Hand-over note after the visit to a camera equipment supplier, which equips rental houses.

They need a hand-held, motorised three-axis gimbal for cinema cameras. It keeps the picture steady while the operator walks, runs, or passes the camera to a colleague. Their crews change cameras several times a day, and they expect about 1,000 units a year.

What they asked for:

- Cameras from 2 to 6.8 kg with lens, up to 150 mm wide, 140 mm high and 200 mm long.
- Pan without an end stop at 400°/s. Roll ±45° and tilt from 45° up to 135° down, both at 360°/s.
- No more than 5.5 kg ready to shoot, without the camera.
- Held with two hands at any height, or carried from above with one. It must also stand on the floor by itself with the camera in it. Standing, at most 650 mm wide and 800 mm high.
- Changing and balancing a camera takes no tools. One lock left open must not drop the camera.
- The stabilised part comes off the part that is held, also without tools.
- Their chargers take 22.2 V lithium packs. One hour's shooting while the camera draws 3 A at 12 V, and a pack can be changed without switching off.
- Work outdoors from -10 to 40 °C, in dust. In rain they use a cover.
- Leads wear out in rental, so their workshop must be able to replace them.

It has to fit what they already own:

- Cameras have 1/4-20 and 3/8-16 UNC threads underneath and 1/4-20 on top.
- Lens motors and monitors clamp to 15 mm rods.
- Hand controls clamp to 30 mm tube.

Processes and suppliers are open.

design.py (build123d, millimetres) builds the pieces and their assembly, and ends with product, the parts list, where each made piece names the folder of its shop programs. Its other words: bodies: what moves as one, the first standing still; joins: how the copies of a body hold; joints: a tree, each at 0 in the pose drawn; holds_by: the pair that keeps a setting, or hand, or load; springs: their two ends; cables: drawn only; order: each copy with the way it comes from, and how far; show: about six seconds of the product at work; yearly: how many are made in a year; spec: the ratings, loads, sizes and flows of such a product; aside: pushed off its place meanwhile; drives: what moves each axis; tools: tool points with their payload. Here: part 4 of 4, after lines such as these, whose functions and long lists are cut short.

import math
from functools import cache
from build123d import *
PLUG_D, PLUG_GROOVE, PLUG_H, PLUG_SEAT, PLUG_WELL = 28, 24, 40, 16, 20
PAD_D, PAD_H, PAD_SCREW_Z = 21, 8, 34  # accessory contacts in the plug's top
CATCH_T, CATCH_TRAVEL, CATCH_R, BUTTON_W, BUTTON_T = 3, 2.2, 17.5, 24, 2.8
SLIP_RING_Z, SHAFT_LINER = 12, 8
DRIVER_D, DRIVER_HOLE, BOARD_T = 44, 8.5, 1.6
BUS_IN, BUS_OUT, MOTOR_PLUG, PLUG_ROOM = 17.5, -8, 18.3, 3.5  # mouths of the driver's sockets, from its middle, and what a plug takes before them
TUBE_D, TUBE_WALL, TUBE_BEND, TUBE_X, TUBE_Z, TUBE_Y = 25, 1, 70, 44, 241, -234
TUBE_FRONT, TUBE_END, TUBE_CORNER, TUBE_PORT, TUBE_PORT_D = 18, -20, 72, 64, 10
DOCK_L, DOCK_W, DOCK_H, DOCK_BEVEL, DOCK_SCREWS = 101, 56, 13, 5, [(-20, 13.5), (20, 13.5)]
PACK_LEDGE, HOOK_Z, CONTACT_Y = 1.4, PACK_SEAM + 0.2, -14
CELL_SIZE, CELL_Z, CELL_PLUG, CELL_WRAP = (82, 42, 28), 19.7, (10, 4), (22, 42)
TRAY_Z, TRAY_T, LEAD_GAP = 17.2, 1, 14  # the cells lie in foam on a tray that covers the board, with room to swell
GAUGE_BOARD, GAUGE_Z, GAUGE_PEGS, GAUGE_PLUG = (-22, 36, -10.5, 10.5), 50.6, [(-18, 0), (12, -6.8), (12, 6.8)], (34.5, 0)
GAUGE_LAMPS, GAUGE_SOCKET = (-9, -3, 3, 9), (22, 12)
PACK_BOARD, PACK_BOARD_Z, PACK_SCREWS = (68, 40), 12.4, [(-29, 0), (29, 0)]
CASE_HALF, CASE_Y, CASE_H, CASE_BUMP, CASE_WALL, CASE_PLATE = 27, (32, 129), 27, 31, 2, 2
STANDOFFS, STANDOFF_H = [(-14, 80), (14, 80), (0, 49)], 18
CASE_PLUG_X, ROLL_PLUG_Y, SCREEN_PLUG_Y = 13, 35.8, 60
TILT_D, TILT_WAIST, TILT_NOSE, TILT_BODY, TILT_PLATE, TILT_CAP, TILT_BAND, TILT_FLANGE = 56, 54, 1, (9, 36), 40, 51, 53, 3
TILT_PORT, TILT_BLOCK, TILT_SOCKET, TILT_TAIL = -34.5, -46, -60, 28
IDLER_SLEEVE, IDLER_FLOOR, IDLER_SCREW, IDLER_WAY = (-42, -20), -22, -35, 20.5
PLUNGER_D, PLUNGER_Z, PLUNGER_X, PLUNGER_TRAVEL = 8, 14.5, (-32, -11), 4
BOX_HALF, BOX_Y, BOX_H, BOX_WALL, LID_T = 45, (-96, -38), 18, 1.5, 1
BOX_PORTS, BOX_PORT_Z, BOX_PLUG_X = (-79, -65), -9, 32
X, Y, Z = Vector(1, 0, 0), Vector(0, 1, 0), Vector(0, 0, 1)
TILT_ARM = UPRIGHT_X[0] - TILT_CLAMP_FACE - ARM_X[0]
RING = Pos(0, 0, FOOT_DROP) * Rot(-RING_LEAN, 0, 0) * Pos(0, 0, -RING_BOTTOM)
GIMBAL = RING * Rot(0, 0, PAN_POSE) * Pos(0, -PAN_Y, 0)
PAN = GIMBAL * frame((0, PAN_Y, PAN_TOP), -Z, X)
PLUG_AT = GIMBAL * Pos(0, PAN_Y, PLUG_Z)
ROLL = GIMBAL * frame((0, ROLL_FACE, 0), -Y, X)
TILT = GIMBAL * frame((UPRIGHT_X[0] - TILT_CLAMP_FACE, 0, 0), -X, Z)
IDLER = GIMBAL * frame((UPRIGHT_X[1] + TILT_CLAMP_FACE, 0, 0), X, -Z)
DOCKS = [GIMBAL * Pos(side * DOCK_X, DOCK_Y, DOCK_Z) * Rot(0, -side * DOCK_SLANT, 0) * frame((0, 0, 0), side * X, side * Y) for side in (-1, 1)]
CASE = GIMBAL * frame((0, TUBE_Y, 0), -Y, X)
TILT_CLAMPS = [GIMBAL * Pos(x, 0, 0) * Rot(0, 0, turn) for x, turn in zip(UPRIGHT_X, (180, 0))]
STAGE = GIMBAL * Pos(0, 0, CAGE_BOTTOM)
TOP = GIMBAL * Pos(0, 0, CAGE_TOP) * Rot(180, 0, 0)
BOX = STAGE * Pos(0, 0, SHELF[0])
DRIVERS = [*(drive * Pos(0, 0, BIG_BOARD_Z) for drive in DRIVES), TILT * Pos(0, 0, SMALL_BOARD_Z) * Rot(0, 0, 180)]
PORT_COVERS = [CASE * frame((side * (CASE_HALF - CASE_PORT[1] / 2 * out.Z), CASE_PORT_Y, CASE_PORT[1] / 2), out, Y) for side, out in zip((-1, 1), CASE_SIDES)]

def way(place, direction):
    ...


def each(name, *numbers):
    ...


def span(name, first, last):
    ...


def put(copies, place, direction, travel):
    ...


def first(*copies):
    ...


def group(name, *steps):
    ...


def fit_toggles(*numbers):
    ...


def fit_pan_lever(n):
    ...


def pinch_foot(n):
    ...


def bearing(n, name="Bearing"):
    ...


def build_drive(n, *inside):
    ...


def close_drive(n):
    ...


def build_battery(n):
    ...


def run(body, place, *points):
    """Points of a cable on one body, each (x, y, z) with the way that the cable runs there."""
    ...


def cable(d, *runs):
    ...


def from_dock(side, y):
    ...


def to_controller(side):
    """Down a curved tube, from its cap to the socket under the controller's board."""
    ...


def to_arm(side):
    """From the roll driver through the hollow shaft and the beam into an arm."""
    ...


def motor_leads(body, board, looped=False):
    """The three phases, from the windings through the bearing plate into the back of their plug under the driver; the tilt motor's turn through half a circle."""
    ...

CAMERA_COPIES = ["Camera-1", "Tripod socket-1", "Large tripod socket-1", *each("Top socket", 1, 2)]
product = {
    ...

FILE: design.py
    # Rails. PACK: 22.2 V from two 6S 1.8 Ah batteries, each behind its protection, a 15 A fuse and an ideal diode; 16 A with all drives at their peaks and the camera fed,
    #   which the controller holds to 12 A while one battery is out.
    #   A battery's key wakes its monitor and lights its gauge, and both report their charge to the controller on one DATA line.
    #   BUS: PACK behind the controller's load switch. The power key works a push-button chip, which opens that switch and stops the regulator within a second, whatever the processor does.
    #   Each lead that leaves BUS has a fuse: pan 6.3 A, roll 12 A and the two ports 1 A on the controller; tilt 5 A and stage 3 A on the roll driver.
    #   3V3: a regulator on each board, 0.1 A. CAMERA: 12 V 3 A from the stage board's converter, to the camera's lead and to two outlets behind a 1 A fuse. All plugs are keyed;
    #   the camera's has two ways at 2 mm, and the harness's beside it four at 1.5 mm, so that they can't be swapped.
    # Motors, without brakes: an 8 A bridge with current sensing on their own driver board, by their leads and a 6.5 A plug.
    #   Pan and roll, 0.32 N m/A and 1.9 ohm a phase: 2.2 A rated, 6.2 A and 110 W at the peak. Tilt, 0.25 N m/A and 2.6 ohm: 1.7 A rated, 4.8 A and 90 W at the peak.
    #   Balanced, they take a tenth of that; each driver turns its current down as its thermistor nears 60 C.
    # Encoders: an angle sensor under each driver board, over the shaft's ring magnet. Inertial sensor: on the stage board.
    # Drivers, stage board and ports: BUS and CAN, by the harness. Display and keys: on the controller board. Accessory contacts: CAN and ground through the slip ring; no BUS lies on their bare pads.
    # The two leads that leave the roll driver share one plug. Leads are crimped and tested first, drawn in by their bare contacts, and then latched into their plugs' housings, before the
    #   covers go on; a worn one comes out the same way, and draws the new one in. They lie in a braided sleeve where they twist.
    "cables": [
        cable(4, from_dock(-1, CONTACT_Y + 3.4), run("pan head", GIMBAL, ((-62, 58, 248), (0.4, 0, 1)), ((0, 60, 270), X), ((62, 58, 248), (0.4, 0, -1))),
              run("pan head", DOCKS[1], ((DOCK_L / 2 + 1, CONTACT_Y + 3.4, 4), -X), ((11, CONTACT_Y + 3.4, 4), -X))),  # joins the two docks
        cable(4.5, from_dock(1, CONTACT_Y - 0.8), run("pan head", GIMBAL, ((68, 66, 222), Y), ((57, 88, 228), (-1, 0, 0.6))), run("yoke", GIMBAL, ((TUBE_X, TUBE_FRONT + 22, TUBE_Z), -Y)),
              to_controller(1)),  # PACK and DATA, with slack for the pan balance
        cable(3, run("pan head", DRIVERS[0], ((0, BUS_IN, 2.8), Y), ((0, 30, 2.8), Y)), run("pan head", GIMBAL, ((-1, 14, 204), (0, 0.3, -1)), ((-5, 25, 194), (-0.5, 1, 0)), ((-14, 50, 205), (-0.3, 1, 0.6)),
                                                                                        ((-32, 84, 230), (-1, 0, 0.6))), run("yoke", GIMBAL, ((-TUBE_X, TUBE_FRONT + 22, TUBE_Z), -Y)), to_controller(-1)),  # pan driver
        cable(3.5, run("yoke", CASE, ((0, ROLL_PLUG_Y, STANDOFF_H - 1.6), -Y)), run("yoke", DRIVERS[1], ((0, BUS_IN, 2.8), -Y))),  # roll driver
        cable(3, to_arm(-1), run("roll frame", TILT, ((0, TILT_PORT - 10.5, TILT_ARM - 4), Y), ((0, TILT_PORT - 0.8, TILT_ARM + 5.5), Z), ((0, TILT_PORT - 0.8, TILT_PLATE - 3.5), Z),
                                 ((0, TILT_PORT + 8.5, TILT_PLATE + 6), Y)), run("roll frame", DRIVERS[2], ((0, BUS_IN, 3), -Y))),  # tilt driver
        cable(3, to_arm(1), run("roll frame", IDLER, ((0, IDLER_FLOOR, IDLER_WAY), Y), ((0, -9, IDLER_WAY + 0.5), Y), ((0, 0, IDLER_WAY - 8.5), -Z)),
              run("pivots", TILT_CLAMPS[1], ((-9, 0, 0), -X), ((-19, -3, -12), (0, -0.5, -1))),
              run("carriage", GIMBAL, ((103, -24, -40), (0.1, -0.3, -1)), ((100, -31, -72), (-0.3, -0.4, -1)), ((88, -56, -94), -Y), ((88, -92, -94), -Y), ((77, -103, -94), -X), ((66, -91, -94), Y)),
              run("carriage", BOX, ((BOX_HALF + 1, BOX_PORTS[0], BOX_PORT_Z), -X), ((BOX_PLUG_X, BOX_PORTS[0], BOX_PORT_Z), -X))),  # stage board, with slack for the balance slides
        cable(4, run("carriage", BOX, ((BOX_PLUG_X, BOX_PORTS[1], BOX_PORT_Z), X), ((BOX_HALF + 2, BOX_PORTS[1], BOX_PORT_Z), X), ((BOX_HALF + 22, BOX_PORTS[1], BOX_PORT_Z + 22), Z)),
              run("camera", GIMBAL, ((58, -96, -26), (-0.6, -0.4, 1)), ((34, -100, -16), -X))),  # CAMERA
        *motor_leads("pan head", DRIVERS[0]), *motor_leads("yoke", DRIVERS[1]), *motor_leads("roll frame", DRIVERS[2], True),
        cable(1, run("pan head", DRIVERS[0], ((0, 0, BOARD_T), Z), ((0, -3.5, BOARD_T + 3.5), -Y), ((0, BUS_OUT, BOARD_T + 2), (0, -1, -0.8)))),  # slip ring, turning side
        cable(2, run("ring", PAN, ((0, 0, SLIP_RING_Z), -Z)), run("ring", PLUG_AT, ((0, 0, PLUG_H - PAD_H), Z))),  # slip ring, standing side
        *(cable(2.4, run("pan head", dock, ((CELL_SIZE[0] / 2, CELL_PLUG[1], CELL_Z + 9), (1, 0, -1)), ((42, CELL_PLUG[1], TRAY_Z + 1), (-0.4, 0, -1)), ((34, CELL_PLUG[1], PACK_BOARD_Z + 3), -X),
                                  ((*CELL_PLUG, PACK_BOARD_Z + 2.9), -X))) for dock in DOCKS),  # cells
        *(cable(0.8, run("pan head", dock, ((*GAUGE_PLUG, GAUGE_Z + 2.4), X), ((42.6, -3, 46), -Z), ((42.6, -3, TRAY_Z + 2), -Z), ((38, -1, PACK_BOARD_Z + 2.2), (-1, 1, 0)),
                                  ((30, GAUGE_SOCKET[1], PACK_BOARD_Z + 2.6), -X), ((*GAUGE_SOCKET, PACK_BOARD_Z + 2.6), -X))) for dock in DOCKS),  # gauge, a ribbon
        cable(0.3, run("yoke", CASE, ((0, SCREEN_PLUG_Y + 28, CASE_H - 4.3), -Y), ((0, SCREEN_PLUG_Y - 5, CASE_H - 4.5), -Y), ((0, SCREEN_PLUG_Y - 5, STANDOFF_H + BOARD_T + 0.6), Y),
                       ((0, SCREEN_PLUG_Y, STANDOFF_H + BOARD_T + 0.6), Y))),  # display, folded so that the case lifts off
    ],
    "order": [
        first("Ring mount-1"), put("Upper ring tube-1", RING, -X, 45), put("Upper ring tube-2", RING, X, 45), put(each("Ring spigot", 1, 2), RING, -Z, 35),
        group("left half", first("Lower ring tube-1"), put("Left foot-1", RING, X, 80), *pinch_foot(1), put("Ring sleeve-1", RING, X, 40)),
        group("right half", first("Lower ring tube-2"), put("Right foot-1", RING, -X, 80), *pinch_foot(2)),
        group("lower ring", first("@left half"), put("@right half", RING, X, 40)), put("@lower ring", RING, -Z, 35),
        put(each("Seam screw", 1, 2), RING, X, 10), put(each("Seam screw", 3, 4), RING, -X, 10),
        put("Handle post-1", RING, Z, 10), put(each("Post screw", 1, 2), RING, Z, 30), put("Handle-1", RING, Y, 30), put("Handle plug-1", RING, -Y, 18), put("Handle plug-2", RING, Y, 18),
        put("Handle screw-1", RING, X, 20), put("Hook pin-1", RING, X, 30), put(each("Hook screw", 1, 2), RING, -Y, 10),
        group("quick release", first("Receiver-1"), put(each("Dowel", 1, 2), RING, Z, 6), put("Catch spring-1", RING, -Y, 10), put("Catch-1", RING, Z, 25), put("Release collar-1", RING, Z, 10), *fit_toggles(14)),
        put("@quick release", RING, -Z, 10), put(span("Release screw", 1, 3), RING, -Z, 50),
        group("pan unit", first("Pan housing-1"), *build_drive(1, put(["Slip ring case-1", "Slip ring rotor-1"], PAN, Z, 35)),
              put("Release plug-1", RING, Z, 10), put(span("Plug screw", 1, 4), RING, Z, 50), put("Accessory contacts-1", RING, Z, 12), put("Contact screw-1", GIMBAL, Y, 10),
              *close_drive(1), *fit_pan_lever(1), *fit_pan_lever(2),
              *(step for n, dock in enumerate(DOCKS, 1) for step in (put(f"Battery dock-{n}", dock, Z, 10), put(each("Dock screw", 2 * n - 1, 2 * n), dock, Z, 25), put(f"Dock contacts-{n}", dock, Z, 25)))),
        group("tilt unit", first("Tilt housing-1"), put("Dowel-5", TILT, -Z, 8), put("Motor arm-1", TILT, -Y, 25), put(["Tilt stator-1", "Tilt windings-1"], TILT, Z, 35),
              group("nose", first("Tilt nose-1"), put(bearing(1, "Tilt bearing"), TILT, Z, 15)), put("@nose", TILT, -Z, 10), put(span("Nose screw", 1, 4), TILT, -Z, 15),
              group("tilt rotor", first("Tilt shaft-1"), put("Tilt rotor-1", TILT, -Z, 40), put(bearing(2, "Tilt bearing"), TILT, Z, 15), put("Encoder magnet-3", TILT, Z, 10)),
              put("@tilt rotor", TILT, Z, 50), put("Tilt wave washer-1", TILT, Z, 10), put("Tilt plate-1", TILT, Z, 15), put("Cable liner-7", TILT, Z, 10), put("Driver board-3", TILT, Z, 10),
              put(span("Driver screw", 7, 9), TILT, Z, 10),
              group("motor clamp", first("Tilt clamp-1"), *fit_toggles(5, 6)), put("@motor clamp", TILT, -Z, 10), put(each("Axle screw", 1, 2), TILT, -Z, 40)),
        group("idler unit", first("Idler housing-1"), put(each("Cable liner", 5, 6), IDLER, -Y, 38), put("Idler arm-1", IDLER, -Y, 25),
              group("axle", first("Idler axle-1"), put(bearing(3, "Tilt bearing"), IDLER, Z, 10)), put("@axle", IDLER, -Z, 12),
              put("Tilt clamp-2", IDLER, -Z, 10), put(each("Axle screw", 3, 4), IDLER, -Z, 40), put("Axle liner-1", IDLER, -Z, 45), *fit_toggles(7, 8)),
        group("controller", first("Controller plate-1"), put(span("Standoff", 1, 3), CASE, -Z, 25), put("Controller board-1", CASE, Z, 10), put(span("Controller screw", 1, 3), CASE, Z, 10),
              group("case", first("Controller case-1"), put("Display-1", CASE, -Z, 30), put("Cover glass-1", CASE, Z, 5), put([*span("Key", 1, 5), "Power key-1"], CASE, -Z, 35)), put("@case", CASE, Z, 30),
              *(put(f"Port cover-{n}", place, Z, 4) for n, place in enumerate(PORT_COVERS, 1))),
        group("carriage", first("Stage-1"), put("Plate spring-1", STAGE, -X, 30), put("Plate catch-1", STAGE, -X, 20), put("Catch tooth-1", STAGE, Z, 15), put("Dovetail jaw-1", STAGE, X, 10),
              put("Stage jaw-1", STAGE, -Z, 15), *fit_toggles(9, 10, 12),
              group("stage box", first("Stage box-1"), put(each("Grommet", 1, 2), BOX, X, 8), put("Stage board-1", BOX, -Z, 20), put(span("Stage board screw", 1, 4), BOX, -Z, 20),
                    put("Outlet cover-1", BOX, -Y, 5)), put("@stage box", BOX, -Z, 25), put(each("Shelf screw", 1, 2), BOX, Z, 15)),
        group("bottom bar", first("Corner clamp-1"), put(each("Cross tube", 1, 2), GIMBAL, X, 25), put("@carriage", GIMBAL, X, 150), put("Corner clamp-2", GIMBAL, X, 25), *fit_toggles(1, 2)),
        group("top bar", first("Corner clamp-3"), put(each("Cross tube", 3, 4), GIMBAL, X, 25), put("Top clamp-1", GIMBAL, X, 130), put("Corner clamp-4", GIMBAL, X, 25), put("Dovetail jaw-2", TOP, X, 10), *fit_toggles(3, 4, 11, 13)),
        group("gimbal", first("Roll housing-1"), *build_drive(2), put("Hub liner-2", ROLL, Z, 12), put("Roll beam-1", GIMBAL, Y, 10), put(span("Beam screw", 1, 4), GIMBAL, Y, 35), put("Hub liner-1", GIMBAL, Y, 30),
              *({"put": [f"Cable liner-{n}"], "path": [way(GIMBAL, 12 * inward), way(GIMBAL, 30 * Y)]} for n, inward in ((3, X), (4, -X))), put("Dowel-3", GIMBAL, -X, 45), put("Dowel-4", GIMBAL, X, 45),
              put("@tilt unit", GIMBAL, Y, 40), put("@idler unit", GIMBAL, Y, 40), put(span("Upright", 1, 4), GIMBAL, Z, 150), put("@bottom bar", GIMBAL, -Z, 50),
              put(each("Stop collar", 1, 2), GIMBAL, -Z, 10), put(each("Collar screw", 1, 2), GIMBAL, -X, 12), put("@top bar", GIMBAL, Z, 55),
              put(span("Pinch screw", 5, 8), GIMBAL, Z, 25), put("Pinch screw-9", IDLER, X, 20),  # the cage lines the idler up before it is clamped
              put("Beam face-1", GIMBAL, Y, 30), put(each("Arm cap", 1, 2), GIMBAL, -Y, 25), put("Tilt cap-1", TILT, Z, 15), put(span("Cap screw", 1, 4), TILT, Z, 25),
              put("Stage lid-1", BOX, -Z, 10), put(span("Lid screw", 1, 4), BOX, -Z, 10),
              *(step for n, side, inward in ((1, "Left", X), (2, "Right", -X)) for step in (
                  group(f"tube {n}", first(f"{side} curved tube-1"), put(f"Tube clip-{2 * n}", GIMBAL, -Z, 125), put(f"Tube clip-{2 * n - 1}", GIMBAL, -Z, 70), put(f"Port grommet-{n}", GIMBAL, inward, 12)),
                  put(f"@tube {n}", GIMBAL, Z, 55))),
              put("@pan unit", GIMBAL, Y, 130), put(span("Pinch screw", 1, 4), GIMBAL, -Y, 25), put(each("Tube cap", 1, 2), GIMBAL, Y, 10), put(each("Tube plug", 1, 2), GIMBAL, -Z, 20),
              put("@controller", GIMBAL, -Y, 30), put(span("Case screw", 1, 4), GIMBAL, Y, 20), *close_drive(2)),
        {**put("@gimbal", RING, -Z, 45), "aside": {"Catch-1": way(RING, CATCH_TRAVEL * Y)}},
        *build_battery(1), *build_battery(2),
        group("camera", first(*CAMERA_COPIES), put("Camera plate-1", GIMBAL, -Z, 10), put(["Camera screw-1", "Large camera screw-1", "Plate stop-1"], GIMBAL, -Z, 20),
              put("Top rail-1", GIMBAL, Z, 10), put(each("Rail screw", 1, 2), GIMBAL, Z, 20)),
        {**put("@camera", GIMBAL, Y, 200), "aside": {copy: way(GIMBAL, PLUNGER_TRAVEL * X) for copy in ("Plate catch-1", "Catch tooth-1")}},
    ],
    "show": [{"move": {"tilt": -60}, "seconds": 1}, {"move": {"tilt": 35, "pan": 60}, "seconds": 1.5}, {"move": {"tilt": 0, "roll": 25, "pan": -50}, "seconds": 1.5},
             {"move": {"roll": -25, "pan": -17}, "seconds": 1}, {"move": {"roll": 0, "pan": 0}, "seconds": 1}],
    "spec": {"grams": 5050, "volts": 22.2},  # an estimated 3400 g of gimbal, two batteries of 300 g, and 1050 g of ring, handle and feet
}
